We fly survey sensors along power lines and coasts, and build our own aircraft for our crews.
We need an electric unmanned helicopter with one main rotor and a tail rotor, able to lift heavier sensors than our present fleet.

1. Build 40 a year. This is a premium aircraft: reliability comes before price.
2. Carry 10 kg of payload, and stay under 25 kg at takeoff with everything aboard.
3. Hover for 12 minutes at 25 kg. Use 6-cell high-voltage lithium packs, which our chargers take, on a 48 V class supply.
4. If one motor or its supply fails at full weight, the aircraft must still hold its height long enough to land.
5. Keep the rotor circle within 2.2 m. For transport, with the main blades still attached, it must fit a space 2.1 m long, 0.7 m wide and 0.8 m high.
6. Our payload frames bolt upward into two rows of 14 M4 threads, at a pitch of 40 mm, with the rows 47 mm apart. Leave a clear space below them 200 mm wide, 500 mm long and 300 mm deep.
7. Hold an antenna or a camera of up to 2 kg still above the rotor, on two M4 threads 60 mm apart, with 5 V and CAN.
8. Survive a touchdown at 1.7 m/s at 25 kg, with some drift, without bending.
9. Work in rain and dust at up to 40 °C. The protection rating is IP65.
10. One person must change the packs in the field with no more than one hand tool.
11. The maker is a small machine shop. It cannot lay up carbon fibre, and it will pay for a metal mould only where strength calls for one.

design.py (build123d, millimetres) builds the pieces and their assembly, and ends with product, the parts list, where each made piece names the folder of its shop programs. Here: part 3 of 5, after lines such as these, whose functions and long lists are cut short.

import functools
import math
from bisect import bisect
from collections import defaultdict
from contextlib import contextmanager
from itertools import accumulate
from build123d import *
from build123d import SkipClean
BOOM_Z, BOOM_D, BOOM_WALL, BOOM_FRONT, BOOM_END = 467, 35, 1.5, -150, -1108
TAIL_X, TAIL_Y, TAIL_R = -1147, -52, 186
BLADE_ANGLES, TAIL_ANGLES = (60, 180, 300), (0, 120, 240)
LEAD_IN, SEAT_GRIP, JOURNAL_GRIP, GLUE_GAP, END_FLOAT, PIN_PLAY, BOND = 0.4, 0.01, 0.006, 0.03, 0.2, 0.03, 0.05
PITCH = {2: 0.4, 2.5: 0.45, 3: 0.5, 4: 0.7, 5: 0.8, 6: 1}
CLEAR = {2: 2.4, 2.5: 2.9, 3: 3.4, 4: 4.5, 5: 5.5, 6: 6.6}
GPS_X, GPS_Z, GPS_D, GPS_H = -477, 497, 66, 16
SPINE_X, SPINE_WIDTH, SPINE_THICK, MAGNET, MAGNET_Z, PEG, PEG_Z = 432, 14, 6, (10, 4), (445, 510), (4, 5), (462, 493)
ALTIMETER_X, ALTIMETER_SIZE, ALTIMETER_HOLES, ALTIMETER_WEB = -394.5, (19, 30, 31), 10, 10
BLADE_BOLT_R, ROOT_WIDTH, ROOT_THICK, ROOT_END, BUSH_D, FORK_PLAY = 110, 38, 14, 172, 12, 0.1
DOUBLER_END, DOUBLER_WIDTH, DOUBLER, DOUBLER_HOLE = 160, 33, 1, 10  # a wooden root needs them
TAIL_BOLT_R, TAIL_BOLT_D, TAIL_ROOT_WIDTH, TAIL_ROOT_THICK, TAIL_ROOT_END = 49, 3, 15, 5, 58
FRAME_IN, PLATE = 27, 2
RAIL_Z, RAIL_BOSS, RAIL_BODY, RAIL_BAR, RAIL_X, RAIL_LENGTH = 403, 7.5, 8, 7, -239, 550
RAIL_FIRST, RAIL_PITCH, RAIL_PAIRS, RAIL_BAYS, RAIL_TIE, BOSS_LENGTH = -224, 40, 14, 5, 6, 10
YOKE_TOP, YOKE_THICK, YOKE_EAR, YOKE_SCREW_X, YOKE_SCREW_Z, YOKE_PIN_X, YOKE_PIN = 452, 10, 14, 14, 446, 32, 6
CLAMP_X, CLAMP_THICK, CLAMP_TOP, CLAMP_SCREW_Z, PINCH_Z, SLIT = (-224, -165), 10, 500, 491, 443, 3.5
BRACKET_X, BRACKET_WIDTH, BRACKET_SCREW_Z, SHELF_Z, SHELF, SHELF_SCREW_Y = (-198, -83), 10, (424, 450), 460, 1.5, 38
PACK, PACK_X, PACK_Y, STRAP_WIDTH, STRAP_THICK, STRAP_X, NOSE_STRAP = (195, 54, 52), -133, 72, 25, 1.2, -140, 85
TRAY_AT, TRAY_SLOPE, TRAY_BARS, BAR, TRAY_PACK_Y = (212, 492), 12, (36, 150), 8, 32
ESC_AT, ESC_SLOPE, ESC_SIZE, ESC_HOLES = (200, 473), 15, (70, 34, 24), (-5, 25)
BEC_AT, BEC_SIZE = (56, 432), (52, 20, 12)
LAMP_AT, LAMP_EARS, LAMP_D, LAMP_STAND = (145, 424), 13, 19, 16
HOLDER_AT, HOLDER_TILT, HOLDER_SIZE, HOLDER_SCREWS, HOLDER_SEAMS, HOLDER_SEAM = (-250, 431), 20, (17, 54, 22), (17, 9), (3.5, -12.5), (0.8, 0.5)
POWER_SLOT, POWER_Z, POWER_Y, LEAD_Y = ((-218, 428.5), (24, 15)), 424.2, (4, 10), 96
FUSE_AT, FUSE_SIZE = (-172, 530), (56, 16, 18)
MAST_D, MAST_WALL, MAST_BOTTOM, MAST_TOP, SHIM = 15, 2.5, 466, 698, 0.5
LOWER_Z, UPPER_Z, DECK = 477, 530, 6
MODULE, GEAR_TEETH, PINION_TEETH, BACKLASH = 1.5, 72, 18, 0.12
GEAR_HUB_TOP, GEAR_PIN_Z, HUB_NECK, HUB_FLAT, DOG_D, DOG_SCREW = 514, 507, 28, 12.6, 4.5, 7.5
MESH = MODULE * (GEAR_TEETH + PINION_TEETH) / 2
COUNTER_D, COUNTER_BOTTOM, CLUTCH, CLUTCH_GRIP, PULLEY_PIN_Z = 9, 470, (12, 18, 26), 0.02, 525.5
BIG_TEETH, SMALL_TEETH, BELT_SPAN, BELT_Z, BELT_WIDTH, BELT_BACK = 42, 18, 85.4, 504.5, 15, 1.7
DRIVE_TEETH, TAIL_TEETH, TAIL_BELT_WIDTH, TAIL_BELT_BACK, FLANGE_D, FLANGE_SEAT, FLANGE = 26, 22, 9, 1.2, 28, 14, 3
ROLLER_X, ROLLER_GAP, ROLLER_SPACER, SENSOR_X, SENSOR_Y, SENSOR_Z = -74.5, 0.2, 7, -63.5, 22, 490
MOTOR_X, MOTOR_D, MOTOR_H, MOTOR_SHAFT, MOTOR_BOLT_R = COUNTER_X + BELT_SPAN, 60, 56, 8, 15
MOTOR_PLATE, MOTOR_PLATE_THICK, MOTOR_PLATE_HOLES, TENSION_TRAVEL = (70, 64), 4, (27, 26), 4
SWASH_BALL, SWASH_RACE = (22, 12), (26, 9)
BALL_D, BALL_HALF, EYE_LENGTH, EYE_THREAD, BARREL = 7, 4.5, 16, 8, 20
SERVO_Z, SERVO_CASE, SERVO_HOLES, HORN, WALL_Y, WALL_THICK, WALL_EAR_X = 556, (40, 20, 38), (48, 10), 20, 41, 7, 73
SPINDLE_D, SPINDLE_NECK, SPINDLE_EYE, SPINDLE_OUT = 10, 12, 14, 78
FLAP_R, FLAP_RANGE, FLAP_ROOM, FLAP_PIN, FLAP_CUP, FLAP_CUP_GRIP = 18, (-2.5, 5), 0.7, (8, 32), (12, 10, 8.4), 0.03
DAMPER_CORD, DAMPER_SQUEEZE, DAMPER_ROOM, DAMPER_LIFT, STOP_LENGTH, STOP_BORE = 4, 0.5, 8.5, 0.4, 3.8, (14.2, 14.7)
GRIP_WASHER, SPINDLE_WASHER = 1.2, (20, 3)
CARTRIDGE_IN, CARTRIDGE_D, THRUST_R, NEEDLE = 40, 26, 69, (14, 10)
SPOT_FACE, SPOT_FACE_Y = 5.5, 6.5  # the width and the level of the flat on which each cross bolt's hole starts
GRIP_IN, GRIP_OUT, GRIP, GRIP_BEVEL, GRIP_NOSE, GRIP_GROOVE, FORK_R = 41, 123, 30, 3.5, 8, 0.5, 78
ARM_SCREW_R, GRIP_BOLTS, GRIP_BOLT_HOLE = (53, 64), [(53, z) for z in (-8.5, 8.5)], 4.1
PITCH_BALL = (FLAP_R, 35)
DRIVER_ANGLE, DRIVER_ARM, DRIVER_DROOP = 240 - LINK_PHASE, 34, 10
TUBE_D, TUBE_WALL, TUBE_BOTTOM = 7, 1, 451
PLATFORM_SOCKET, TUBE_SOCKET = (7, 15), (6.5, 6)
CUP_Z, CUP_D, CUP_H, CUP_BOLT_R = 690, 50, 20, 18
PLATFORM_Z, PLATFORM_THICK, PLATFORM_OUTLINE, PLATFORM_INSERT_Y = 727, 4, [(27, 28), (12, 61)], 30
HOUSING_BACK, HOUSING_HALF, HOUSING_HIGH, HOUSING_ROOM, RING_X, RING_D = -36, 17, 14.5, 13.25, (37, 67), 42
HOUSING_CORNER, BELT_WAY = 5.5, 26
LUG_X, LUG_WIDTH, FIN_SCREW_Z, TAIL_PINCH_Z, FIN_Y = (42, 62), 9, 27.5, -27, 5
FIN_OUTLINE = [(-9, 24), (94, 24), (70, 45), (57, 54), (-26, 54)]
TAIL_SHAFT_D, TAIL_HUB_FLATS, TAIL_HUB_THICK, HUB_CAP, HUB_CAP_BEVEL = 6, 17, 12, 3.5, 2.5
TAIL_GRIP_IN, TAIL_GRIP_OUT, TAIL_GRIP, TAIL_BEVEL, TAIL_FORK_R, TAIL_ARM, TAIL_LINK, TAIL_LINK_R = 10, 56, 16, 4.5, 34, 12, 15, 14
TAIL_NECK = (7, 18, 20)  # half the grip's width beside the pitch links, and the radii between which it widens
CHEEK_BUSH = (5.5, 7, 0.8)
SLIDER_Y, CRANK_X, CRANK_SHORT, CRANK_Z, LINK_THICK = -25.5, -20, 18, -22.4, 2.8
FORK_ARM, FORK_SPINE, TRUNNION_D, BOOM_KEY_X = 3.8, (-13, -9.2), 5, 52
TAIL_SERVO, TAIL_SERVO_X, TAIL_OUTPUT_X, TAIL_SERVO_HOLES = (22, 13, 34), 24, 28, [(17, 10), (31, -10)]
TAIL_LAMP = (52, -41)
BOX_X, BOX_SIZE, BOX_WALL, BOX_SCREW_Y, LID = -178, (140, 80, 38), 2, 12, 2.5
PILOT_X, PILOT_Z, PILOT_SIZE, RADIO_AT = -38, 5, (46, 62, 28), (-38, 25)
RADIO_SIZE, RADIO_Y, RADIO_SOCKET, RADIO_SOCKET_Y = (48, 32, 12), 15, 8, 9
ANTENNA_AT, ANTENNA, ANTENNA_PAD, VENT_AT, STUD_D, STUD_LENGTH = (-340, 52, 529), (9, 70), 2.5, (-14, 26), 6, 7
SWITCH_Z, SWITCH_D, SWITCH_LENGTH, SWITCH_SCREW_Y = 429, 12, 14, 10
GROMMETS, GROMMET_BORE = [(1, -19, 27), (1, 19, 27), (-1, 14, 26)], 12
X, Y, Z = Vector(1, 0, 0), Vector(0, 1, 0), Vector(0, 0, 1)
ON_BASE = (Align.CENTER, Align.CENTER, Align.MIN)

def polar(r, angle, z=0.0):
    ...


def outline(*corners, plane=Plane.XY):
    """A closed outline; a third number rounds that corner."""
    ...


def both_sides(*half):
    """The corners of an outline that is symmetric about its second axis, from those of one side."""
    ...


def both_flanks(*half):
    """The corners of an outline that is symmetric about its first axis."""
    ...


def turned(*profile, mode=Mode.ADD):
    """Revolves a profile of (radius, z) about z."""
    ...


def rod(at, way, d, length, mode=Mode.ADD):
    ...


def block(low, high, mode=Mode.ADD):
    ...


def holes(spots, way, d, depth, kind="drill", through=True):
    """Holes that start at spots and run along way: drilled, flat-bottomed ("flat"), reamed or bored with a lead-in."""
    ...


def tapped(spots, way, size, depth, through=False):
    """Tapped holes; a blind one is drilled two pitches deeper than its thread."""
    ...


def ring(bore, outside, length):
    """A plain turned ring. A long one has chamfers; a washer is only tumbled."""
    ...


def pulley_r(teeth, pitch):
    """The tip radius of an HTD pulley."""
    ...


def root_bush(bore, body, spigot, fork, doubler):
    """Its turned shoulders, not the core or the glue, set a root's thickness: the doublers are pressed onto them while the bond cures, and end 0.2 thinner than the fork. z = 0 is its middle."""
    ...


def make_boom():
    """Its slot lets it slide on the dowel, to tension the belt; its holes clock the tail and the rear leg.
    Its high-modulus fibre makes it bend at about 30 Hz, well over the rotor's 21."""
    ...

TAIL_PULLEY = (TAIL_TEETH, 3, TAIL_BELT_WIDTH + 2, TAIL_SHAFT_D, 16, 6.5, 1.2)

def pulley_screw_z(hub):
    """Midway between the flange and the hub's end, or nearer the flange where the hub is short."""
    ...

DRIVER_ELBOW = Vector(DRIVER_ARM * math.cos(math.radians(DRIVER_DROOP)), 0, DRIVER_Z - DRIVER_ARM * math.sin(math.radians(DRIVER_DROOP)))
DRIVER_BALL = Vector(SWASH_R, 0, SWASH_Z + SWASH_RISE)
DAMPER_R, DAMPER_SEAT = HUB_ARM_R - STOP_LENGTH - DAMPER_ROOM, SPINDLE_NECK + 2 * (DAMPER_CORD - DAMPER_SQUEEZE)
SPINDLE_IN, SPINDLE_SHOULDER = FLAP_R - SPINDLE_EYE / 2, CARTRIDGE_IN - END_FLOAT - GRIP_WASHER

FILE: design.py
def make_flap_stop():
    """Shuts the dampers in, and stops the spindle before its eye can meet the hub. A 20 N push on a blade's tip presses it with 1.2 kN."""
    r = DAMPER_SEAT / 2 + 0.04
    with BuildPart() as stop:
        turned((STOP_BORE[0] / 2, 0), (r - 0.3, 0), (r, 0.3), (r, STOP_LENGTH), (STOP_BORE[1] / 2, STOP_LENGTH))
    return stop.part


def spindle_blank(stock=0.0):
    eye, neck, r = SPINDLE_EYE / 2, SPINDLE_NECK / 2, SPINDLE_D / 2 - 0.01 + stock
    with BuildPart() as spindle:
        turned((0, SPINDLE_IN), (eye - 1.2, SPINDLE_IN), (eye, SPINDLE_IN + 1.2), (eye, DAMPER_R - 1.4), (neck, DAMPER_R), (neck, SPINDLE_SHOULDER - 0.3), (neck - 0.3, SPINDLE_SHOULDER),
               (SPINDLE_D / 2 + 0.3, SPINDLE_SHOULDER), (r, SPINDLE_SHOULDER + 0.3 - stock), (r, SPINDLE_OUT - 0.4 - stock), (r - 0.4 - stock, SPINDLE_OUT), (0, SPINDLE_OUT))
    return spindle.part


def make_spindle():
    """z runs outward from the mast's axis; the grip's needles run on its hardened middle.

    The flap pin is tight in its eye, which isn't hardened, and rocks in two greased needle cups, whose closed ends keep it in with 0.2 of float.
    The blade's 3.7 kN loads the cups to half their static rating, the eye with 77 MPa and the pin with 340.
    """
    with BuildPart() as spindle:
        add(spindle_blank())
        tapped([(0, 0, SPINDLE_OUT)], -Z, 6, 12.5)
        holes([(0, SPINDLE_EYE / 2, FLAP_R)], -Y, FLAP_PIN[0] - 2 * SEAT_GRIP, SPINDLE_EYE, "ream")
    return spindle.part


def make_grip_washer():
    """Lies on the spindle's shoulder, and holds the grip out while the rotor stands."""
    return ring(SPINDLE_D + 0.7, 18, GRIP_WASHER)


def make_spindle_washer():
    """Backs the thrust bearing over its balls."""
    return ring(6.1, *SPINDLE_WASHER)


def cartridge_blank():
    r, seat, web = (CARTRIDGE_D - PIN_PLAY) / 2, NEEDLE[0] / 2 - SEAT_GRIP, SPINDLE_D / 2 + 0.5
    half = (THRUST_R - CARTRIDGE_IN) / 2
    with BuildPart() as cartridge:
        turned(*[(x, z + CARTRIDGE_IN + half) for x, z in both_flanks((web, half - NEEDLE[1] - 0.2), (seat, half - NEEDLE[1] - 0.2), (seat, half - 0.3), (seat + 0.3, half), (r - LEAD_IN, half), (r, half - LEAD_IN))])
    return cartridge.part


def make_bearing_cartridge():
    """z runs outward. It holds two needle bearings, and its whole end backs the thrust bearing; the grip slides over it last."""
    r = CARTRIDGE_D / 2
    with BuildPart() as cartridge:
        add(cartridge_blank())
        with BuildSketch(Plane.XZ.offset(-SPOT_FACE_Y)):
            with Locations(*[(x + math.copysign(r / 2, x), along) for along, x in GRIP_BOLTS]):
                SlotCenterToCenter(r, SPOT_FACE)
        extrude(amount=r, dir=Y, mode=Mode.SUBTRACT)
        holes([(x, SPOT_FACE_Y, along) for along, x in GRIP_BOLTS], -Y, GRIP_BOLT_HOLE, SPOT_FACE_Y + r, "ream")
        for along, bore in zip(ARM_SCREW_R, (SPINDLE_D + 1, NEEDLE[0])):
            tapped([(0, r, along)], -Y, 3, r - bore / 2 + 0.4, through=True)
    return cartridge.part


def octagon(size, bevel, x):
    half = size / 2
    return outline(*both_sides((half - bevel, -half), (half, bevel - half), (half, half - bevel), (half - bevel, half)), plane=Plane.YZ.offset(x))


def make_blade_grip():
    """It is bored from its inner end, so that both cheeks are whole at the blade's bolt. Two cross bolts bring the blade's 3.5 kN to the cartridge.

    They have 0.13 of play in both pieces, whose holes are reamed on the mill; either bolt alone bears the load, with 140 MPa of shear.
    """
    half, gap = GRIP / 2, ROOT_THICK / 2
    with BuildPart() as grip:
        extrude(octagon(GRIP, GRIP_BEVEL, GRIP_IN), amount=GRIP_OUT - GRIP_IN)
        extrude(outline(*both_flanks((GRIP_IN, half), (GRIP_OUT - GRIP_NOSE, half), (GRIP_OUT, half - GRIP_NOSE))), amount=half, both=True, mode=Mode.INTERSECT)
        flanks = both_flanks((GRIP_IN, half - 1), (GRIP_IN + 4, half), (GRIP_OUT - 7, half), (GRIP_OUT, half - 1.5), (GRIP_OUT, gap + 0.4), (GRIP_OUT - 0.4, gap), (FORK_R, gap, 4.2))
        extrude(outline(*flanks[:7], (FORK_R - gap, 0, 4.2), *flanks[7:], plane=Plane.XZ), amount=half, both=True, mode=Mode.INTERSECT)
        extrude(outline((half - GRIP_GROOVE, 0), (half, -GRIP_GROOVE), (half, GRIP_GROOVE), plane=Plane.YZ.offset(GRIP_IN)), amount=FORK_R - GRIP_IN, dir=X, mode=Mode.SUBTRACT)
        holes([(GRIP_IN, 0, 0)], X, CARTRIDGE_D, THRUST_R - GRIP_IN, "bore", through=False)
        rod((GRIP_IN, 0, 0), X, 24.4, SPINDLE_OUT + SPINDLE_WASHER[1] + 1 - GRIP_IN, Mode.SUBTRACT)
        holes([(BLADE_BOLT_R, 0, half)], -Z, 6, GRIP, "ream")
        holes([(r, -half, z) for r, z in GRIP_BOLTS], Y, GRIP_BOLT_HOLE, GRIP, "ream")
        holes([(r, -half, 0) for r in ARM_SCREW_R], Y, CLEAR[3], half - CARTRIDGE_D / 2 + 0.3)
    return grip.part


def make_pitch_arm():
    side, (ball_r, reach), face = -GRIP / 2, PITCH_BALL, PITCH_BALL[0] + BALL_HALF
    with BuildPart() as arm:
        extrude(outline((ARM_SCREW_R[1] + 4.5, side), (ARM_SCREW_R[0] - 4.5, side), (ARM_SCREW_R[0] - 6.5, side - 4, 5), (face + 9, 3.5 - reach, 8), (face, 3.5 - reach), (face, -3.5 - reach),
                        (face + 13, -3.5 - reach, 10), (ARM_SCREW_R[0] - 5.5, side - 9, 5), (ARM_SCREW_R[1] + 4.5, side - 9, 1.5)), amount=4, both=True)
        holes([(r, side - 9, 0) for r in ARM_SCREW_R], Y, CLEAR[3], 9)
        tapped([(face, -reach, 0)], X, 3, 8)
    return arm.part


def make_blade_bush():
    return root_bush(6, BUSH_D, DOUBLER_HOLE, ROOT_THICK, DOUBLER)


def make_driver_arm():
    """A fork on the hub, which turns the upper swashplate through the driver link."""
    inner, half = HUB_FLAT + 0.1, 5.8
    with BuildPart() as arm:
        extrude(outline(*both_flanks((19, inner, 10), (-4, inner), (-4, inner + 3.8, 1), (15, inner + 3.8, 8), (29, half, 5), (DRIVER_ARM + 4, half, 1), (DRIVER_ARM + 4, 2.1), (DRIVER_ARM - 6.5, 2.1, 1.7))),
                amount=3.5, both=True)
        holes([(0, -inner - 3.8, 0)], Y, 4, 2 * inner + 7.6, "ream")
        holes([(DRIVER_ARM, -half, 0)], Y, 3.1, half - 2.1)
        tapped([(DRIVER_ARM, half, 0)], -Y, 2, half - 2.1, through=True)
    return arm.part


def driver_link_blank():
    end = (DRIVER_ELBOW - DRIVER_BALL).length - EYE_LENGTH + EYE_THREAD - 1
    with BuildPart() as link:
        turned((0, 3.5), (2.9, 3.5), (3.5, 2.9), (3.5, -6), (1.5, -8), (1.5, 0.4 - end), (1.1, -end), (0, -end))
    return link.part


def make_driver_link():
    with BuildPart() as link:
        add(driver_link_blank())
        for s in (-1, 1):
            block((-4, s * 2, -8), (4, s * 4, 4), Mode.SUBTRACT)
        holes([(0, -2, 0)], Y, 3, 4, "ream")
    return link.part


def make_platform_tube():
    with BuildPart() as tube:
        with BuildSketch():
            Circle(TUBE_D / 2)
            Circle(TUBE_D / 2 - TUBE_WALL, mode=Mode.SUBTRACT)
        extrude(amount=CUP_Z + CUP_H - TUBE_BOTTOM)
    return tube.part


def make_platform_cup():
    """Stands still on the tube, and is centred by a bearing on the mast's end."""
    r = CUP_D / 2
    with BuildPart() as cup:
        Cylinder(r, CUP_H, align=ON_BASE)
        with BuildSketch(Plane.XY.offset(7)) as ears:
            Circle(r)
            SlotOverall(CUP_D + 19, 11)
            fillet(ears.vertices().filter_by(lambda v: abs(v.X) < r), 3.2)
        extrude(amount=10)
        holes([(0, 0, 0)], Z, 24 - SEAT_GRIP, 7, "bore", through=False)
        rod((0, 0, 0), Z, 21, 9, Mode.SUBTRACT)
        holes([(0, 0, 0)], Z, TUBE_D, CUP_H, "ream")
        for s in (-1, 1):
            holes([(0, s * CUP_BOLT_R, 0)], Z, CLEAR[3], CUP_H)
            holes([(0, s * CUP_BOLT_R, 0)], Z, 6.5, CUP_H - 4, "flat", through=False)
        holes([polar(CUP_BOLT_R + 0.5, a, CUP_H) for a in (45, 135, 225, 315)], -Z, 10, CUP_H - 3, "flat", through=False)  # they lighten it
        holes([(r + 9.5, 0, 12)], -X, CLEAR[4], r - 4, through=False)
        tapped([(r + 9.5, 0, 12)], -X, 4, r + 10.3 - TUBE_D / 2, through=True)
    return cup.part


def make_platform():
    """A flat plate with a keel under each wing. Two M4 inserts take an antenna or a camera of 2 kg at most."""
    high = PLATFORM_Z - CUP_Z - CUP_H
    under = high - PLATFORM_THICK
    with BuildPart() as platform:
        extrude(outline(*both_flanks(*both_sides(*[(x, y, 4) for x, y in PLATFORM_OUTLINE])), plane=Plane.XY.offset(under)), amount=PLATFORM_THICK)
        Cylinder(CUP_D / 2, under, align=ON_BASE)
        with BuildSketch():
            Rectangle(30, 56)
        with BuildSketch(Plane.XY.offset(under)):
            Rectangle(18, 2 * PLATFORM_OUTLINE[1][1] - 6)
        loft(ruled=True)
        holes([(0, 0, high)], -Z, PLATFORM_SOCKET[0] + 0.2, high)
        holes([(0, y, high) for y in (-PLATFORM_INSERT_Y, PLATFORM_INSERT_Y)], -Z, 5, 9.5)
        holes([(0, y, 0) for y in (-CUP_BOLT_R, CUP_BOLT_R)], Z, 4, 9)
    return platform.part


# ================================================================ tail: x and z from the tail shaft, y from the boom
def make_tail_housing():
    back, front, r = RING_X[0], RING_X[1], RING_D / 2
    with BuildPart() as housing:
        extrude(outline(*both_flanks((HOUSING_BACK, HOUSING_HALF, 4), (back, HOUSING_HALF))), amount=HOUSING_HIGH, both=True)
        for z in (-HOUSING_HIGH, HOUSING_HIGH - 5.5):
            extrude(outline((CRANK_X - 6, 0), (CRANK_X - 6, SLIDER_Y - 4.5, 3), (CRANK_X + 6, SLIDER_Y - 4.5, 3), (CRANK_X + 6, 0), plane=Plane.XY.offset(z)), amount=5.5, dir=Z)
        extrude(outline(*both_flanks((HOUSING_BACK + 7, HOUSING_ROOM, HOUSING_CORNER), (back, HOUSING_ROOM, HOUSING_CORNER))), amount=r, both=True, mode=Mode.SUBTRACT)
        with BuildSketch(Plane.YZ.offset(back)) as collar:
            Circle(r)
            add(outline((FIN_Y - 8, 0), (FIN_Y, 0), (FIN_Y, FIN_SCREW_Z + 4), (FIN_Y - 8, FIN_SCREW_Z + 4)))
            add(outline(*both_sides((7, TAIL_PINCH_Z - 4), (7, 0))))
            fillet(collar.vertices().filter_by(lambda v: abs(v.X) < 8 and abs(v.Y) < r + 1), 4.2)
        extrude(amount=front - back)
        for s in (-1, 1):
            block((LUG_X[0] + LUG_WIDTH / 2, -r, s * (r + 0.5)), (LUG_X[1] - LUG_WIDTH / 2, r, s * 2 * r), Mode.SUBTRACT)
        holes([(front, 0, 0)], -X, BOOM_D, front - BOOM_END + TAIL_X, "bore", through=False)
        rod((front, 0, 0), -X, BELT_WAY, front - back + HOUSING_CORNER, Mode.SUBTRACT)  # the belt's way runs on through the frame's round corners
        block((back, -SLIT / 2, TAIL_PINCH_Z - 4), (front, SLIT / 2, -BOOM_D / 2 + 0.5), Mode.SUBTRACT)
        holes([(0, -HOUSING_HALF, 0)], Y, 13 + GLUE_GAP, 2 * HOUSING_HALF, "ream")
        tapped([(x, FIN_Y, FIN_SCREW_Z) for x in LUG_X], -Y, 3, 8, through=True)
        holes([(x, -7, TAIL_PINCH_Z) for x in LUG_X], Y, CLEAR[3], 7 - SLIT / 2)
        tapped([(x, 7, TAIL_PINCH_Z) for x in LUG_X], -Y, 3, 7 - SLIT / 2, through=True)
        tapped([(x, -HOUSING_HALF, z) for x, z in TAIL_SERVO_HOLES], Y, 2.5, HOUSING_HALF - HOUSING_ROOM + 0.6, through=True)
        for s in (-1, 1):
            tapped([(CRANK_X, SLIDER_Y, s * HOUSING_HIGH)], Z * -s, 3, 5.5, through=True)
        holes([(BOOM_KEY_X, r, 0)], -Y, 6, 0.3, "flat", through=False)
        tapped([(BOOM_KEY_X, r - 0.3, 0)], -Y, 3, r - BOOM_D / 2, through=True)
    return housing.part


def make_fin():
    with BuildPart() as fin:
        with BuildSketch():
            add(outline(*[(x, z, 1) for x, z in FIN_OUTLINE]))
            with Locations(*[(x, FIN_SCREW_Z) for x in LUG_X]):
                Circle(CLEAR[3] / 2, mode=Mode.SUBTRACT)
        extrude(amount=SHELF)
    return fin.part


def make_lamp_plate():
    x, z = TAIL_LAMP
    with BuildPart() as plate:
        with BuildSketch():
            add(outline(*[(x + u, v, 2) for u, v in both_sides((4, z - LAMP_EARS - 5), (10, z - 4), (10, TAIL_PINCH_Z - 6), (14.5, TAIL_PINCH_Z - 4), (14.5, TAIL_PINCH_Z + 4))]))
            with Locations(*[(u, TAIL_PINCH_Z) for u in LUG_X], *[(x, z + v) for v in (-LAMP_EARS, LAMP_EARS)]):
                Circle(CLEAR[3] / 2, mode=Mode.SUBTRACT)
        extrude(amount=PLATE)
    return plate.part


TAIL_SHAFT_ENDS = (TAIL_Y - TAIL_HUB_THICK / 2 + 1, HOUSING_HALF + 2)
TAIL_PULLEY_SCREW_Y = TAIL_PULLEY[2] / 2 - pulley_screw_z(TAIL_PULLEY[5])


def make_tail_shaft():
    """z is the aircraft's y. The flats take the set screws of the hub and the pulley."""
    with BuildPart() as shaft:
        rod((0, 0, TAIL_SHAFT_ENDS[0]), Z, TAIL_SHAFT_D, TAIL_SHAFT_ENDS[1] - TAIL_SHAFT_ENDS[0])
        block((-TAIL_SHAFT_D, -4, TAIL_Y - 3.5), (0.5 - TAIL_SHAFT_D / 2, 4, TAIL_Y + 3.5), Mode.SUBTRACT)
        block((-4, -TAIL_SHAFT_D, TAIL_PULLEY_SCREW_Y - 3.5), (4, 0.5 - TAIL_SHAFT_D / 2, TAIL_PULLEY_SCREW_Y + 3.5), Mode.SUBTRACT)
    return shaft.part


def make_tail_hub():
    flat, top, deep = TAIL_HUB_FLATS / 2, TAIL_HUB_THICK / 2, TAIL_HUB_THICK - 1
    with BuildPart() as hub:
        with BuildSketch(Plane.XY.offset(top)):
            RegularPolygon(flat, 6, major_radius=False, rotation=30)
        extrude(amount=-TAIL_HUB_THICK - HUB_CAP)
        chamfer(hub.edges().group_by(Axis.Z)[0], HUB_CAP_BEVEL)
        holes([(0, 0, top)], -Z, TAIL_SHAFT_D + 0.02, deep, "ream", through=False)
        for d, past in ((TAIL_SHAFT_D + 0.02, 0.7), (TAIL_SHAFT_D - 0.2, 1.3)):  # the run-outs of reamer and drill
            rod((0, 0, top), -Z, d, deep + past, Mode.SUBTRACT)
        for a in TAIL_ANGLES:
            tapped([polar(flat, a)], polar(-1, a), 4, flat - 2.2, through=True)
        tapped([(-flat, 0, 0)], X, 3, flat - 2.5, through=True)
    return hub.part


def make_tail_washer():
    return ring(5.1, 6.6, TAIL_GRIP_IN - TAIL_HUB_FLATS / 2)


def make_tail_grip():
    """Its waist clears the pitch links; the thrust bearing enters from its outer end."""
    half, gap, (neck, narrow, wide) = TAIL_GRIP / 2, TAIL_ROOT_THICK / 2, TAIL_NECK
    with BuildPart() as grip:
        extrude(octagon(TAIL_GRIP, TAIL_BEVEL, TAIL_GRIP_IN), amount=TAIL_GRIP_OUT - TAIL_GRIP_IN)
        extrude(outline(*both_flanks((TAIL_GRIP_IN, neck), (narrow, neck, 4.2), (wide, half), (TAIL_GRIP_OUT - TAIL_BEVEL, half), (TAIL_GRIP_OUT, half - TAIL_BEVEL))), amount=half, both=True, mode=Mode.INTERSECT)
        extrude(outline(*both_flanks((TAIL_FORK_R, gap, 2.2), (TAIL_GRIP_OUT + 1, gap)), plane=Plane.XZ), amount=half, both=True, mode=Mode.SUBTRACT)
        extrude(outline(*both_flanks((neck - 1, 2.5), (TAIL_ARM + 2.8, 2.5, 2.2)), plane=Plane.YZ.offset(TAIL_GRIP_IN)), amount=TAIL_LINK_R - TAIL_GRIP_IN)
        holes([(TAIL_GRIP_IN, 0, 0)], X, 10 - SEAT_GRIP, 8, "bore", through=False)
        holes([(TAIL_GRIP_OUT, 0, 0)], -X, 12.2, TAIL_GRIP_OUT - TAIL_GRIP_IN - 10.5, "flat", through=False)
        holes([(TAIL_GRIP_IN, 0, 0)], X, 7.2, 10.5)
        holes([(TAIL_BOLT_R, 0, half)], -Z, CHEEK_BUSH[0], TAIL_GRIP, "ream")
        tapped([(TAIL_GRIP_IN, TAIL_ARM, 0)], X, 2, TAIL_LINK_R - TAIL_GRIP_IN, through=True)
    return grip.part


def make_cheek_bush():
    """Reaches through a tail grip's cheek to the blade's bush: the bolt clamps the three, and works in shear. z = 0 is the cheek's outside."""
    r, brim, top, reach = (CHEEK_BUSH[0] - PIN_PLAY) / 2, CHEEK_BUSH[1] / 2, CHEEK_BUSH[2], (TAIL_GRIP - TAIL_ROOT_THICK + FORK_PLAY) / 2
    with BuildPart() as bush:
        turned((1.5, -reach), (r - 0.2, -reach), (r, 0.2 - reach), (r, 0), (brim, 0), (brim, top), (1.5, top))
    return bush.part


def make_pitch_sleeve():
    """Slides on the tail shaft; z runs from its flange toward the rotor."""
    r = TAIL_SHAFT_D / 2 + 0.025
    with BuildPart() as sleeve:
        turned((r + 0.2, 0), (4.6, 0), (4.6, 1), (4, 1), (4, 4.4), (3.77, 4.4), (3.77, 16.8), (3.57, 17), (r + 0.2, 17), (r, 16.8), (r, 0.2))
    return sleeve.part


def make_pitch_spider():
    """z points to the boom; the pins of the three links lie in z = 0."""
    arm = [(5.5, 2, 2.2), (TAIL_LINK_R, TAIL_ARM - 3.5, 0.5), (TAIL_LINK_R, TAIL_ARM + 3, 0.5), (5.5, TAIL_ARM + 3, 2), (1, 6.5, 2.2)]
    with BuildPart() as spider:
        extrude(outline(*[(*tuple(Vector(x, y).rotate(Axis.Z, a))[:2], r) for a in TAIL_ANGLES for x, y, r in arm]), amount=2.5, both=True)
        Cylinder(4.7, 10, align=ON_BASE)
        holes([(0, 0, 10)], -Z, 7.5, 12.5, "ream")
        for a in TAIL_ANGLES:
            tapped([Vector(TAIL_LINK_R, TAIL_ARM).rotate(Axis.Z, a)], polar(-1, a), 2, 4.6)
    return spider.part

def make_pitch_ring():
    """Stands still round the sleeve's bearing. Its two ends lie between the bellcrank's arms, which push it on the shaft's axis."""
    with BuildPart() as collar:
        with BuildSketch() as lugs:
            Circle(7.6)
            RectangleRounded(6, 2 * HOUSING_HIGH, 0.5)
            fillet(lugs.vertices().filter_by(lambda v: 6 < abs(v.Y) < 7.5), 2.2)
        extrude(amount=2.5, both=True)
        holes([(0, 0, 2.5)], -Z, 12 + GLUE_GAP, 4, "bore", through=False)
        rod((0, 0, -2.5), Z, 10.6, 2, Mode.SUBTRACT)
        for s in (-1, 1):
            tapped([(0, s * HOUSING_HIGH, 0)], Y * -s, 2, 4.6)
    return collar.part


def make_trunnion_bush():
    return ring(3, TRUNNION_D - PIN_PLAY, FORK_ARM)


def flat_link(span):
    with BuildPart() as link:
        with BuildSketch():
            with Locations((span / 2, 0)):
                SlotCenterToCenter(span, 5.6)
        extrude(amount=LINK_THICK)
        holes([(x, 0, LINK_THICK) for x in (0, span)], -Z, 3, LINK_THICK, "ream")
    return link.part


def make_tail_link():
    return flat_link(TAIL_LINK)


def make_tail_pushrod():
    return flat_link(TAIL_OUTPUT_X - CRANK_X)


def make_bellcrank():
    """A fork that turns above and below the housing, with a slot for each of the ring's bushes; its short arm takes the pushrod."""
    inner, low, reach, (back, throat) = HOUSING_HIGH + 0.1, CRANK_Z - 2, 5 - CRANK_X, FORK_SPINE
    outer = inner + FORK_ARM
    with BuildPart() as crank:
        extrude(outline(*both_flanks((back, 3.5, 1), (-4, 4.2), (reach, 4.2, 4)), plane=Plane.XY.offset(-outer)), amount=2 * outer, dir=Z)
        extrude(outline(*both_flanks((throat, inner, 2.2), (reach + 1, inner)), plane=Plane.XZ), amount=5, both=True, mode=Mode.SUBTRACT)
        with BuildSketch(Plane.XY.offset(low)):
            with Locations((0, CRANK_SHORT / 2)):
                SlotCenterToCenter(CRANK_SHORT, 7, rotation=90)
        extrude(amount=-inner - low)
        with BuildSketch():
            with Locations((0.4 - CRANK_X, 0)):
                SlotCenterToCenter(1.6, TRUNNION_D)
        extrude(amount=outer, both=True, mode=Mode.SUBTRACT)
        holes([(0, 0, low)], Z, 4, outer - low, "ream")
        tapped([(0, CRANK_SHORT, low)], Z, 2, 5)
    return crank.part


# ================================================================ bought parts, to their catalogue sizes
CAP_HEAD = {2: (3.8, 1.5), 2.5: (4.5, 2), 3: (5.5, 2.5), 4: (7, 3), 5: (8.5, 4), 6: (10, 5)}
BUTTON_HEAD = {3: (5.7, 1.65, 2), 4: (7.6, 2.2, 2.5), 6: (10.5, 3.3, 4)}
LOCK_NUT = {3: (5.5, 2.4, 4), 4: (7, 3.2, 5), 5: (8, 4.7, 6.2), 6: (10, 5.2, 7)}
# shoulder: thread, its length, the head's diameter
SHOULDER = {3: (2, 3.8, 5), 4: (3, 4, 6), 5: (4, 5, 9)}
BEARINGS = {"623": (3, 10, 4), "MR105": (5, 10, 4), "688": (8, 16, 5), "6800": (10, 19, 5), "6802": (15, 24, 5), "6902": (15, 28, 7), "6807": (35, 47, 7), "MR128": (8, 12, 3.5), "F686": (6, 13, 5)}


def hex_socket(flats, top, depth):
    extrude(hexagon(flats, top), amount=-depth, mode=Mode.SUBTRACT)


def hexagon(flats, z=0.0):
    return outline(*[tuple(polar(flats / math.sqrt(3), 60 * k))[:2] for k in range(6)], plane=Plane.XY.offset(z))


def shank(d, length):
    return [(d / 2, 0), (d / 2, 0.12 * d - length), (0.38 * d, -length), (0, -length)]


def make_cap_screw(d, length):
    head, key = CAP_HEAD[d]
    with BuildPart() as screw:
        turned((0, d), (head / 2 - 0.1 * d, d), (head / 2, 0.9 * d), (head / 2, 0), *shank(d, length))
        hex_socket(key, d, 0.55 * d)
    return screw.part


def make_shanked_bolt(d, length, plain):
    (head, key), r = CAP_HEAD[d], (d - PIN_PLAY) / 2
    with BuildPart() as bolt:
        turned((0, d), (head / 2 - 0.1 * d, d), (head / 2, 0.9 * d), (head / 2, 0), (r, 0), (r, -plain), (d / 2, -plain), *shank(d, length)[1:])
        hex_socket(key, d, 0.55 * d)
    return bolt.part


def make_dog_screw():
    """M6 with a low head; its thread ends short of the mast."""
    r, thread_end = (DOG_D - PIN_PLAY) / 2, MAST_D / 2 + 0.3 - HUB_FLAT
    with BuildPart() as screw:
        turned((0, 4), (4.5, 4), (5, 3.5), (5, 0), (3, 0), (3, thread_end + 0.4), (r, thread_end), (r, 0.3 - DOG_SCREW), (r - 0.3, -DOG_SCREW), (0, -DOG_SCREW))
        hex_socket(4, 4, 3)
    return screw.part


def make_button_screw(d, length):
    head, high, key = BUTTON_HEAD[d]
    with BuildPart() as screw:
        turned((0, high), (0.24 * head, high), (0.37 * head, 0.68 * high), (head / 2, 0.17 * high), (head / 2, 0), *shank(d, length))
        hex_socket(key, high, 0.6 * high)
    return screw.part


def make_tapping_screw(d, length):
    with BuildPart() as screw:
        turned((0, 2.4), (1.7, 2.4), (2.8, 1.4), (2.8, 0), *shank(d, length))
        hex_socket(2, 2.4, 1.3)
    return screw.part


def make_set_screw(d, length):
    with BuildPart() as screw:
        turned((0, 0), *shank(d, length))
        hex_socket(d / 2, 0, 0.4 * length)
    return screw.part


def make_stud(d, length):
    with BuildPart() as stud:
        turned((0, 0), *shank(d, length))
    return stud.part


def make_shoulder_screw(shoulder, length):
    """z = 0 is the face of the shoulder that bears on the work."""
    (d, thread, head), r = SHOULDER[shoulder], (shoulder - PIN_PLAY) / 2
    with BuildPart() as screw:
        turned((0, length + d), (head / 2, length + d), (head / 2, length), (r, length), (r, 0), *shank(d, thread))
        hex_socket(CAP_HEAD[d][1], length + d, 0.55 * d)
    return screw.part


def make_lock_nut(d):
    flats, body, high = LOCK_NUT[d]
    with BuildPart() as nut:
        extrude(hexagon(flats), amount=body)
        turned((0, body), (0.47 * flats, body), (0.4 * flats, high), (0, high))
        rod((0, 0, 0), Z, d, high, Mode.SUBTRACT)
    return nut.part


def make_pin(d, length, chamfer):
    with BuildPart() as pin:
        turned((0, 0), (d / 2 - chamfer, 0), (d / 2, chamfer), (d / 2, length - chamfer), (d / 2 - chamfer, length), (0, length))
    return pin.part


def make_sleeve(bore, outside, length, z=0.0):
    with BuildPart() as sleeve:
        turned((bore / 2, z), (outside / 2, z), (outside / 2, z + length), (bore / 2, z + length))
    return sleeve.part


def make_inner_ring(name):
    bore, outside, wide = BEARINGS[name]
    return make_sleeve(bore, bore + 0.32 * (outside - bore), wide)


def make_outer_ring(name):
    """With its balls and seals; a flanged one has the flange on top."""
    bore, outside, wide = BEARINGS[name]
    inside, r = (bore + 0.32 * (outside - bore)) / 2 + 0.2, outside / 2
    top = [(r, wide - 1.25), (r + 1, wide - 1.25), (r + 1, wide)] if name.startswith("F") else [(r, wide - 0.2), (r - 0.2, wide)]
    with BuildPart() as part:
        turned((inside, 0), (r - 0.2, 0), (r, 0.2), *top, (inside, wide))
    return part.part


def make_freewheel():
    """Its rollers are sprung into the circle of the shaft."""
    return make_sleeve(CLUTCH[0] - 0.02, *CLUTCH[1:])


def make_needle_cup():
    """With its needles; its closed end lies on z = 0."""
    (outside, long, deep), bore = FLAP_CUP, (FLAP_PIN[0] + 0.01) / 2
    with BuildPart() as cup:
        turned((0, 0), (outside / 2 - 0.4, 0), (outside / 2, 0.4), (outside / 2, long - 0.4), (outside / 2 - 0.4, long), (bore, long), (bore, long - deep), (0, long - deep))
    return cup.part


def make_o_ring(bore, cord):
    with BuildPart() as part:
        Torus((bore + cord) / 2, cord / 2)
    return part.part


def make_swash_ball():
    with BuildPart() as ball:
        Sphere(SWASH_BALL[0] / 2)
        Box(*[SWASH_RACE[0]] * 2, SWASH_BALL[1], mode=Mode.INTERSECT)
        Cylinder(MAST_D / 2 + 0.025, 20, mode=Mode.SUBTRACT)
    return ball.part


def make_swash_race():
    with BuildPart() as race:
        Cylinder(SWASH_RACE[0] / 2, SWASH_RACE[1])
        Sphere(SWASH_BALL[0] / 2 + 0.04, mode=Mode.SUBTRACT)
    return race.part


def make_rod_end_ball():
    with BuildPart() as ball:
        Sphere(BALL_D / 2)
        Cylinder(2.2, 2 * BALL_HALF)
        Cylinder(1.53, 3 * BALL_HALF, mode=Mode.SUBTRACT)
    return ball.part


def make_rod_end():
    """The eye lies about z, the shank along +x."""
    with BuildPart() as eye:
        Cylinder(5.2, 3)
        block((3, -2.2, -1.5), (7.5, 2.2, 1.5))
        rod((7, 0, 0), X, 5.5, EYE_LENGTH - 7)
        rod((EYE_LENGTH, 0, 0), -X, 3, EYE_THREAD, Mode.SUBTRACT)
        Sphere(BALL_D / 2 + 0.04, mode=Mode.SUBTRACT)
    return eye.part


def make_motor_stator():
    """Base, bearing tube and wound stator; the mounting face is z = 0."""
    r = MOTOR_D / 2
    with BuildPart() as stator:
        turned((MOTOR_SHAFT / 2 + 0.03, 0), (r - 2, 0), (r, 2), (r, 10), (12, 10), (12, 13), (r - 4.5, 13), (r - 4.5, MOTOR_H - 8), (MOTOR_SHAFT / 2 + 0.03, MOTOR_H - 8))
        for k in range(4):
            rod(polar(MOTOR_BOLT_R, 45 + 90 * k), Z, 4, 8, Mode.SUBTRACT)
    return stator.part


def make_motor_rotor():
    """The bell with its magnets and cooling holes, and the shaft with its flat."""
    r, end = MOTOR_D / 2, BELT_Z - 9.5 - UPPER_Z - DECK - MOTOR_PLATE_THICK
    with BuildPart() as rotor:
        turned((0, end), (MOTOR_SHAFT / 2, end), (MOTOR_SHAFT / 2, MOTOR_H - 7.8), (7, MOTOR_H - 7.8), (7, MOTOR_H - 5), (r - 4, MOTOR_H - 5), (r - 4, 11), (r, 11), (r, MOTOR_H - 4), (r - 4, MOTOR_H), (0, MOTOR_H))
        for k in range(6):
            rod(polar(18, 60 * k, MOTOR_H), -Z, 11, 5, Mode.SUBTRACT)
        block((MOTOR_SHAFT / 2 - 0.6, -4, end), (5, 4, end + 8), Mode.SUBTRACT)
    return rotor.part


def make_servo_case():
    """The output is the z axis; the lugs bear on z = 0."""
    long, wide, high = SERVO_CASE
    with BuildPart() as case:
        with BuildSketch(Plane.XY.offset(10 - high)):
            with Locations((long / 4, 0)):
                RectangleRounded(long, wide, 2)
        extrude(amount=high)
        with BuildSketch():
            with Locations((long / 4, 0)):
                RectangleRounded(long + 14, wide - 2, 2)
                with GridLocations(*SERVO_HOLES, 2, 2):
                    Circle(1.7, mode=Mode.SUBTRACT)
        extrude(amount=-2.5)
        rod((0, 0, 10), -Z, 6.06, 8, Mode.SUBTRACT)
    return case.part


def horn(reach, z, thick, size, spline):
    with BuildPart() as part:
        with BuildSketch(Plane.XY.offset(z)):
            Circle(spline / 2 + 2)
            with Locations((reach / 2, 0)):
                SlotCenterToCenter(reach, 2.2 * size)
        extrude(amount=thick)
        rod((0, 0, z), -Z, spline, 8)
        rod((reach, 0, z), Z, size, thick, Mode.SUBTRACT)
    return part.part


def make_servo_horn():
    return horn(HORN, 11, 4.5, 3, 6)


def make_tail_servo_case():
    """In the tail's coordinates: it lies on the housing's right cheek, with its output down."""
    long, thick, high = TAIL_SERVO
    with BuildPart() as case:
        with BuildSketch(Plane.XZ.offset(HOUSING_HALF)):
            with Locations((TAIL_SERVO_X, CRANK_Z + 2.5 + high / 2)):
                RectangleRounded(long, high, 1.5)
            with Locations(*TAIL_SERVO_HOLES):
                Circle(1.4, mode=Mode.SUBTRACT)
        extrude(amount=thick)
        for x, z in TAIL_SERVO_HOLES:
            rod((x, -HOUSING_HALF - thick, z), Y, 5, 2.5, Mode.SUBTRACT)
        rod((TAIL_OUTPUT_X, -HOUSING_HALF - thick / 2, CRANK_Z + 2.5), Z, 5.06, 6.7, Mode.SUBTRACT)
    return case.part


def make_tail_servo_horn():
    return horn(TAIL_HORN, -1.3, 3.3, 2, 5)


TAIL_HORN = SLIDER_Y + CRANK_SHORT + HOUSING_HALF + TAIL_SERVO[1] / 2


def make_motor_belt():
    # Drawn without its teeth, on the pulleys' tips
    with BuildPart() as belt:
        with BuildSketch():
            for back, mode in ((BELT_BACK, Mode.ADD), (0.01, Mode.SUBTRACT)):
                big, small = pulley_r(BIG_TEETH, 5) + back, pulley_r(SMALL_TEETH, 5) + back
                a = math.degrees(math.acos((big - small) / BELT_SPAN))
                with BuildLine():
                    ThreePointArc(polar(big, a), (-big, 0), polar(big, -a))
                    ThreePointArc(polar(small, -a) + X * BELT_SPAN, (BELT_SPAN + small, 0), polar(small, a) + X * BELT_SPAN)
                    for s in (-1, 1):
                        Line(polar(big, s * a), polar(small, s * a) + X * BELT_SPAN)
                make_face(mode=mode)
        extrude(amount=BELT_WIDTH)
    return belt.part


def make_tail_belt():
    """It makes a quarter turn in the boom, from the upright drive pulley to the tail shaft."""
    # Drawn without its teeth
    span, straight = -MESH - TAIL_X, 45
    front, back = pulley_r(DRIVE_TEETH, 3) + 0.01, pulley_r(TAIL_TEETH, 3) + 0.01

    def section(x, r, turn):
        corners = [(r, -1), (r + TAIL_BELT_BACK, -1), (r + TAIL_BELT_BACK, 1), (r, 1)]
        return Wire.make_polygon([Vector(x, y, z * TAIL_BELT_WIDTH / 2).rotate(Axis.X, turn) for y, z in corners])

    with BuildPart() as belt:
        for side in (0, 180):
            twist = [section(-straight - (span - 2 * straight) * k / 8, front + (back - front) * k / 8, side + 90 * k / 8) for k in range(9)]
            add(Solid.make_loft([section(0, front, side), *twist, section(-span, back, side + 90)], ruled=True))
        revolve(Face(section(0, front, 180)), Axis.Z, 180)
        revolve(Face(section(-span, back, 270)), Axis((-span, 0, 0), Y), 180)
    return belt.part


def make_case(size, radius):
    """A small sealed unit, standing on z = 0."""
    with BuildPart() as case:
        Box(*size, align=ON_BASE)
        fillet(case.edges().filter_by(Axis.X), radius)
    return case.part


def make_battery_pack():
    with BuildPart() as pack:
        Box(*PACK, align=ON_BASE)
        fillet(pack.edges(), 4)
    return pack.part


def make_strap(half, high):
    """Round a pack, or two side by side, and the shelf under them."""
    with BuildPart() as strap:
        for grow, mode in ((STRAP_THICK, Mode.ADD), (0, Mode.SUBTRACT)):
            extrude(outline(*both_sides((half + grow, -SHELF - grow, 0.1 + grow), (half + grow, high + grow, 4 + grow)), plane=Plane.YZ), amount=STRAP_WIDTH / 2, both=True, mode=mode)
    return strap.part


def make_speed_controller():
    long, wide, high = ESC_SIZE
    with BuildPart() as esc:
        with BuildSketch():
            RectangleRounded(long, wide, 3)
        extrude(amount=high)
        with Locations((0, 0, high)):
            with GridLocations(5, 0, 11, 1):
                Box(2.5, wide, 12, mode=Mode.SUBTRACT)
        for x in ESC_HOLES:
            rod((x, 0, 0), Z, 3, 7, Mode.SUBTRACT)
    return esc.part


def make_lamp():
    with BuildPart() as lamp:
        extrude(outline(*both_sides((4, -LAMP_D / 2, 2), (LAMP_EARS + 6, 0, 3), (4, LAMP_D / 2, 2))), amount=2)
        turned((0, 2), (LAMP_D / 2 - 0.3, 2), (LAMP_D / 2 - 0.3, 5), (7, 5), (6.5, 8), (4, 10.5), (0, 11.5))
        for x in (-LAMP_EARS, LAMP_EARS):
            rod((x, 0, 0), Z, CLEAR[3], 2, Mode.SUBTRACT)
    return lamp.part


def make_gps():
    r = GPS_D / 2
    with BuildPart() as gps:
        turned((0, 0), (r - 4, 0), (r, 4), (r, GPS_H - 4), (r - 8, GPS_H), (0, GPS_H))
        for s in (-1, 1):  # a status light in each flank, and a button over it
            rod((0, s * r, GPS_H / 2), Y * -s, 6, 1, Mode.SUBTRACT)
            block((-4, s * (r - 10), GPS_H - 2), (4, s * r, GPS_H), Mode.SUBTRACT)
    return gps.part


def make_altimeter():
    """It hangs from z = 0, and its two lenses look down."""
    with BuildPart() as unit:
        with BuildSketch():
            RectangleRounded(*ALTIMETER_SIZE[:2], 4)
        extrude(amount=-ALTIMETER_SIZE[2])
        for s in (-1, 1):
            rod((0, s * ALTIMETER_HOLES, 0), -Z, 3, 6, Mode.SUBTRACT)
            rod((0, s * 7, -ALTIMETER_SIZE[2]), Z, 12, 1.5, Mode.SUBTRACT)
    return unit.part


def make_autopilot():
    with BuildPart() as unit:
        Box(*PILOT_SIZE[:2], 10, align=ON_BASE)
        with BuildSketch(Plane.XY.offset(10)):
            RectangleRounded(38, 38, 4)
        extrude(amount=PILOT_SIZE[2] - 10)
    return unit.part


def make_bus_socket():
    """XT90: a shell of 21 x 10.2."""
    with BuildPart() as socket:
        Box(HOLDER_SIZE[0], 21.2, 10.4)
        block((-HOLDER_SIZE[0] / 2, -9.3, -4), (0, 9.3, 4), Mode.SUBTRACT)
    return socket.part


def make_bus_plug():
    with BuildPart() as plug:
        block((-HOLDER_SIZE[0] / 2, -9.32, -4.02), (0, 9.32, 4.02))  # tight in the socket
        block((-HOLDER_SIZE[0] / 2 - 19, -10.5, -5.1), (-HOLDER_SIZE[0] / 2, 10.5, 5.1))
    return plug.part


def make_platform_socket():
    d, high = PLATFORM_SOCKET
    with BuildPart() as socket:
        turned((0, 0), (d / 2, 0), (d / 2, high), (d / 2 - 0.6, high), (d / 2 - 0.6, high - 5), (0, high - 5))
    return socket.part


def make_tube_socket():
    """Slimmer than the platform's tube, so that it goes up through the mast with it once the harness is unplugged."""
    (d, long), r = TUBE_SOCKET, TUBE_D / 2 - TUBE_WALL - BOND
    with BuildPart() as socket:
        turned((0, -long), (d / 2, -long), (d / 2, 0), (r, 0), (r, 5), (0, 5))
    return socket.part


def make_speed_sensor():
    """About its screw. It looks at the tail pinion's teeth across a gap of 1."""
    near, far = MODULE * (PINION_TEETH + 2) / 2 + 1 - SENSOR_Y, FRAME_IN - 0.2 - SENSOR_Y
    with BuildPart() as sensor:
        block((-9.5, near, 0), (3.5, far, 2.5))
        block((-9.5, near, 0), (-3.2, far, SENSOR_Z - LOWER_Z - DECK + 4))
        rod((0, 0, 0), Z, CLEAR[3], 2.5, Mode.SUBTRACT)
    return sensor.part


def make_grommet():
    # Its membrane, which closes round each lead, is left open
    r = GROMMET_BORE / 2
    with BuildPart() as grommet:
        turned((r, -1.5), (r + 3, -1.5), (r + 3, 0), (r + 1.5, 0), (r + 1.5, BOX_WALL), (r + 3, BOX_WALL), (r + 3, BOX_WALL + 1.5), (r, BOX_WALL + 1.5))
    return grommet.part


def make_edge_grommet():
    long, high = POWER_SLOT[1]
    with BuildPart() as strip:
        for z, thick, lip in ((-1, 1, 0.9), (0, PLATE, 0), (PLATE, 1, 0.9)):
            with BuildSketch(Plane.XY.offset(z)):
                RectangleRounded(long + 2 * lip, high + 2 * lip, 5 + lip)
                RectangleRounded(long - 1.2, high - 1.2, 4.4, mode=Mode.SUBTRACT)
            extrude(amount=thick)
    return strip.part


def make_cable_clamp():
    """Shut round the four bus leads, which lie side by side."""
    half, mid = POWER_Y[1] + 2.8, POWER_Z - RAIL_Z - RAIL_BOSS - RAIL_BODY
    with BuildPart() as clamp:
        block((-RAIL_TIE / 2, -half - 1.5, 0), (RAIL_TIE / 2, half + 1.5, 2 * mid))
        block((-RAIL_TIE, -half, mid - 2.7), (RAIL_TIE, half, mid + 2.7), Mode.SUBTRACT)
    return clamp.part


def make_arming_switch():
    r = SWITCH_D / 2
    with BuildPart() as switch:
        turned((0, -SWITCH_LENGTH), (r, -SWITCH_LENGTH), (r, 0), (r + 1.5, 0), (r + 1.5, 1.5), (r - 1.5, 1.5), (r - 1.5, 4), (0, 4))
    return switch.part


def make_panel_nut(d):
    with BuildPart() as nut:
        extrude(hexagon(d + 2), amount=2)
        rod((0, 0, 0), Z, d, 2, Mode.SUBTRACT)
    return nut.part


def make_radio():
    with BuildPart() as radio:
        add(make_case(RADIO_SIZE, 2))
        for s in (-1, 1):
            rod((-RADIO_SIZE[0] / 2, s * RADIO_SOCKET_Y, RADIO_SIZE[2] / 2), -X, 6.35, RADIO_SOCKET)
    return radio.part


def make_antenna():
    """It hangs from z = 0; its lead leaves the side of the stud."""
    r, long = ANTENNA[0] / 2, ANTENNA[1]
    with BuildPart() as antenna:
        turned((0, STUD_LENGTH), (STUD_D / 2, STUD_LENGTH), (STUD_D / 2, 0), (r, 0), (r, -10), (r - 1, 2 - long, 1.5), (0, -long))
    return antenna.part


def make_box_vent():
    """Keeps the air in the box at the pressure under the canopy, out of the rotor's wash, for the autopilot's barometer. Its head bears on z = 0."""
    with BuildPart() as vent:
        extrude(hexagon(10), amount=-3.5)
        rod((0, 0, 0), Z, STUD_D, STUD_LENGTH)
        rod((0, 0, STUD_LENGTH), -Z, 3, STUD_LENGTH + 2, Mode.SUBTRACT)
    return vent.part


# ================================================================ parts list
PIECES, MAKERS = {}, {}
AL, AL_HARD, AL_SHEET, STEEL, SHAFT_STEEL = "aluminium 6061-T6", "aluminium 7075-T6", "aluminium 5052-H32", "alloy steel 42CrMo4", "hardened shaft steel"
RACE_STEEL, STAINLESS, ACETAL, BRASS, BRASS_SHEET, NYLON = "bearing steel 100Cr6", "stainless steel 303", "acetal (POM)", "brass C360", "brass C260", "PA12"
CARBON, BLACK, GREY, RED, SILVER = (f"{colour} anodised aluminium" for colour in ("#29292c", "#1c1c1e", "#56585c", "#c8201c", "#c4c8cc"))
WHITE, DARK = "#f2f2f2 paint", "#29292c paint"


def made(name, material, finish, *threads):
    folder = name.lower().replace(" ", "_")
    MAKERS[name] = globals()["make_" + folder]
    PIECES[name] = {"folder": folder, "material": material, "finish": finish, **({"threads": list(threads)} if threads else {})}


def bought(name, what, maker, *sizes, **more):
    MAKERS[name] = functools.partial(maker, *sizes)
    PIECES[name] = {"bought": what, **more}
    return name


def thread(d, start, end, male=False, pitch=None):
    return {"male": male, "d": d, "pitch": pitch or PITCH[d], "from": list(start), "to": list(end)}


for names, material, finish in [
    (("Canopy right", "Canopy left", "Rear cover right", "Rear cover left"), "ASA", WHITE),
    (("Front leg", "Front leg underside", "Front strut", "Rear leg", "Rear strut"), NYLON, DARK),
    (("Tail blade",), "PA6-GF30", "#29292c plastic"),
    (("Cover former", "GPS mount", "Lamp stand", "Plug holder", "Avionics box", "Box lid", "Platform"), NYLON, "#3c3d40 plastic"),
    (("Side plate", "Leg arch", "Rear core", "Fin", "Lamp plate", "Motor plate"), AL_HARD, CARBON),
    (("Battery shelf", "Nose tray"), AL_SHEET, CARBON),
    (("Payload rail", "Driver arm", "Pitch spider", "Tail link", "Tail pushrod", "Driver link"), AL_HARD, RED),
    (("Leg yoke",), AL_HARD, BLACK),
    (("Tube anchor", "Boom clamp", "Leg clamp", "Cross bar", "Post hanger", "Servo wall", "Mast tower", "Platform cup", "Pitch ring", "Bellcrank", "Cover knob"), AL, BLACK),
    (("Lower deck", "Upper deck", "Gear hub", "Big pulley", "Motor pulley", "Drive pulley", "Tail pulley", "Belt flange", "Motor flange", "Swash guide", "Bearing cartridge"), AL_HARD, SILVER),
    (("Battery bracket", "Deck post", "Front post", "Rear post", "Mast sleeve", "Platform tube", "Roller spacer"), AL, SILVER),
    (("Rotor hub", "Blade grip", "Pitch arm", "Lower swash", "Upper swash", "Tail housing", "Tail grip"), AL_HARD, GREY),
    (("Tail shaft",), SHAFT_STEEL, "steel"),
    (("Pinion", "Tail pinion"), STEEL, "blackened steel"),
    (("Countershaft",), RACE_STEEL, "steel"),
    (("Mast", "Spindle", "Spindle washer"), STEEL, "steel"),
    (("Servo rod", "Pitch rod", "Tail hub", "Cheek bush", "Tail bush"), STAINLESS, "stainless steel"),
    (("Grip washer", "Tail washer", "Blade bush", "Pitch sleeve", "Guide sleeve", "Trunnion bush"), BRASS, "brass"),
    (("Main gear", "Flap stop"), ACETAL, "white plastic"),
    (("Upper blade half", "Lower blade half"), "spruce", WHITE),
    (("Box gasket",), "foam", "black rubber"),
    (("Servo board",), "FR4", "green"),
    (("Root doubler",), AL_HARD, SILVER),
    (("Blade weight",), BRASS_SHEET, WHITE),
    (("Trim plug",), BRASS, WHITE),
    (("Frame spacer",), AL, SILVER),
    (("Nose spine right", "Nose spine left", "Lead clip", "Phase comb", "Lead duct", "Pack divider", "Antenna mount", "Seam tab"), NYLON, "#3c3d40 plastic"),
    (("Switch plate",), AL_HARD, CARBON),
]:
    for name in names:
        made(name, material, finish)

MOTOR = "brushless outrunner motor 6056, 330 rpm/V, 60 V, 4.5 kW, 140 A for 30 s, with encapsulated windings and sealed bearings, IP65"
SERVO, TAIL_SERVO_NAME = "sealed brushless servo 40 x 20, IP67, 8.4 V 5 A, 3.2 N m, 0.12 s/60 deg", "sealed brushless tail servo 13 mm, IP67, 8.4 V 3 A, 1.5 N m, 0.065 s/60 deg"
ROD_END, SWASH_BEARING = "rod end M3 with 7 mm ball", "polymer spherical plain bearing EGLM-15, 15 x 26 x 12"
bought("Motor stator", MOTOR, make_motor_stator, finish=BLACK, material="aluminium", grams=340, threads=[thread(4, polar(MOTOR_BOLT_R, 45 + 90 * k), polar(MOTOR_BOLT_R, 45 + 90 * k, 8)) for k in range(4)])
bought("Motor rotor", MOTOR, make_motor_rotor, finish=GREY, material="steel", grams=230)
bought("Servo case", SERVO, make_servo_case, finish=BLACK, material="aluminium", grams=68)
bought("Servo horn", SERVO, make_servo_horn, finish=RED, material="aluminium", grams=6, threads=[thread(3, (HORN, 0, 15.5), (HORN, 0, 11))])
bought("Tail servo case", TAIL_SERVO_NAME, make_tail_servo_case, finish=SILVER, material="aluminium", grams=30)
bought("Tail servo horn", TAIL_SERVO_NAME, make_tail_servo_horn, finish=GREY, material="aluminium", grams=2, threads=[thread(2, (TAIL_HORN, 0, 2), (TAIL_HORN, 0, -1.3))])
for name, colour, finish in (("Rod end", "red", "#c8201c plastic"), ("Lower rod end", "yellow", "#c8b41c plastic")):
    bought(name, f"{ROD_END}, {colour}", make_rod_end, finish=finish, material="PA6-GF30", grams=1, threads=[thread(3, (EYE_LENGTH, 0, 0), (EYE_LENGTH - EYE_THREAD, 0, 0))])
    bought(name + " ball", f"{ROD_END}, {colour}", make_rod_end_ball, finish="stainless steel", material="stainless steel", grams=1)
bought("Swash ball", SWASH_BEARING, make_swash_ball, finish="#d8c878 plastic", material="PA6", grams=2.5)
bought("Swash race", SWASH_BEARING, make_swash_race, finish="black plastic", material="PA6-GF30", grams=2.5)
bought("Boom", "roll-wrapped high-modulus carbon boom tube 35 x 32 x 958, with 45 degree plies, 170 GPa or more lengthwise", make_boom, finish="#29292c plastic", material="carbon fibre", grams=235)
bought("Needle bearing", "drawn-cup needle bearing HK1010, 10 x 14 x 10, 5.1 kN static", make_sleeve, SPINDLE_D + 0.01, *NEEDLE, finish="steel", material="steel", grams=4.1)
bought("Flap bearing", "closed-end drawn-cup needle bearing BK0810, 8 x 12 x 10, 3.95 kN static, greased", make_needle_cup, finish="steel", material="steel", grams=3.4)
bought("Flap pin", "hardened and ground pin 8 h6 x 32, 60 HRC", make_pin, *FLAP_PIN, 0.5, finish="steel", material="steel", grams=12.5)
bought("Yoke pin", "heavy-duty spring pin ISO 8752 6 x 12, stainless", make_sleeve, YOKE_PIN - 2.4, YOKE_PIN + 0.04, PLATE + YOKE_THICK, finish="stainless steel", material="stainless steel", grams=1.7)
bought("Dog screw", "dog-point socket screw M6 x 7.5, class 12.9, dog 4.5", make_dog_screw, finish="blackened steel", material="steel", grams=3.4,
       threads=[thread(6, (0, 0, 0), (0, 0, MAST_D / 2 + 0.3 - HUB_FLAT), True)])
bought("Freewheel", "drawn-cup roller clutch with two needle bearings HFL1226, 12 x 18 x 26, 12 N m", make_freewheel, finish="steel", material="steel", grams=18)
bought("Stud M5x25", "ROD M5x25", make_stud, 5, 25)
bought("Pulley pin", "ISO2338 3x22", make_pin, 3, 22, 0.3)
bought("Boom dowel", "ISO2338 3x16", make_pin, 3, 16, 0.3)
bought("Magnet", "MAGNET {}x{}".format(*MAGNET), make_pin, *MAGNET, 0.2)
bought("Motor belt", "timing belt HTD 325-5M-15", make_motor_belt, finish="black rubber", material="rubber", grams=19)
bought("Tail belt", "timing belt HTD 2232-3M-9", make_tail_belt, finish="black rubber", material="rubber", grams=48)
bought("Battery pack", "LiHV battery pack 6S 22.8 V 9 Ah with keyed sockets, protection and thermistor, 15 C", make_battery_pack, finish="#3a3b3e plastic", material="plastic", grams=1080)
bought("Side strap", "hook-and-loop battery strap 25 x 280", make_strap, PACK[1] / 2, PACK[2], finish="#4a4a4c fabric", material="fabric", grams=8)
bought("Nose strap", "hook-and-loop battery strap 25 x 400", make_strap, TRAY_PACK_Y + PACK[1] / 2, PACK[2], finish="#4a4a4c fabric", material="fabric", grams=11)
bought("Speed controller", "sealed speed controller 60 V 160 A with governor and CAN telemetry", make_speed_controller, finish=BLACK, material="aluminium", grams=160,
       threads=[thread(3, (x, 0, 0), (x, 0, 7)) for x in ESC_HOLES])
bought("Regulator", "sealed step-down regulator 60 V to 8.4 V 25 A and a separate 5 V 3 A, with input fuse and ideal-diode output for redundant use", make_case, BEC_SIZE, 1, finish=BLACK, material="aluminium", grams=36)
bought("Autopilot", "autopilot with isolated inertial sensors and carrier, two supply inputs, 5 V 3 W", make_autopilot, finish="#e8761a plastic", material="ABS", grams=60)
bought("Radio", "sealed telemetry radio 900 MHz with two SMA antenna sockets, 5 V 2 W", make_radio, finish=SILVER, material="aluminium", grams=35)
bought("Antenna", "panel-mount 900 MHz helical dipole antenna, IP67, with coaxial lead and SMA plug", make_antenna, finish="black plastic", material="ABS", grams=8,
       threads=[thread(STUD_D, (0, 0, 0), (0, 0, STUD_LENGTH), True, 0.75)])
bought("Box vent", "screw-in ePTFE membrane vent M6 x 0.75 with seal, IP68", make_box_vent, finish="black plastic", material="PA6", grams=0.6, threads=[thread(STUD_D, (0, 0, 0), (0, 0, STUD_LENGTH), True, 0.75)])
bought("Panel nut M6", "panel nut M6 x 0.75, 8 across flats", make_panel_nut, STUD_D, finish="chrome", material="brass", grams=0.5, threads=[thread(STUD_D, (0, 0, 0), (0, 0, 2), pitch=0.75)])

bought("GPS receiver", "GNSS receiver and compass, CAN, 5 V 1 W", make_gps, finish="#3c3d40 plastic", material="ABS", grams=49)
bought("Altimeter", "laser altimeter 100 m, 5 V 0.6 W", make_altimeter, finish=GREY, material="aluminium", grams=20,
       threads=[thread(3, (0, y, 0), (0, y, -6)) for y in (-ALTIMETER_HOLES, ALTIMETER_HOLES)])
bought("Lamp", "LED navigation lamp 8.4 V 1 W", make_lamp, finish="#7a3028 plastic", material="PC", grams=4)
bought("Bus socket", "XT90 socket 90 A, 120 A for seconds", make_bus_socket, finish="#d8b828 plastic", material="PA6", grams=7)
bought("Bus plug", "XT90-S anti-spark plug 90 A, 120 A for seconds", make_bus_plug, finish="#d8b828 plastic", material="PA6", grams=9)
bought("Platform socket", "sealed 4-pole socket 7 mm, 5 V and CAN", make_platform_socket, finish="black plastic", material="PA6", grams=2)
bought("Tube socket", "sealed 4-pole snap-in socket 6.5 mm, 5 V and CAN", make_tube_socket, finish="black plastic", material="PA6", grams=1)
bought("Speed sensor", "sealed gear-tooth Hall sensor 5 V 10 mA", make_speed_sensor, finish="black plastic", material="PA6", grams=3)
bought("Grommet", "multi-cable sealing grommet 15 x 2", make_grommet, finish="black rubber", material="rubber", grams=1)
bought("Arming switch", "sealed two-pole latching push switch 12 mm, gold contacts, 30 V 1 A", make_arming_switch, finish=RED, material="aluminium", grams=5, threads=[thread(SWITCH_D, (0, 0, 0), (0, 0, -8), True, 0.75)])
bought("Panel nut", "panel nut M12 x 0.75, 14 across flats", make_panel_nut, SWITCH_D, finish="chrome", material="brass", grams=1, threads=[thread(SWITCH_D, (0, 0, 0), (0, 0, 2), pitch=0.75)])
bought("Fuse holder", "sealed inline holder with MIDI fuse 125 A 58 V", make_case, FUSE_SIZE, 2, finish="black plastic", material="PA6", grams=26)
bought("Edge grommet", "edge grommet strip for 2 mm sheet, 70 long", make_edge_grommet, finish="black rubber", material="rubber", grams=0.5)
bought("Cable clamp", "self-adhesive flat cable clamp, 26 wide", make_cable_clamp, finish="black plastic", material="PA6", grams=1)
# NBR of 90 Shore A: a parked blade's 2 N m bring it down level, and squeeze the outer ring by 23%
bought("Damper", f"ORING {SPINDLE_NECK}x{DAMPER_CORD}", make_o_ring, SPINDLE_NECK, DAMPER_CORD)
bought("Washer M4", "ISO7089 M4", make_sleeve, 4.3, 9, 0.8)
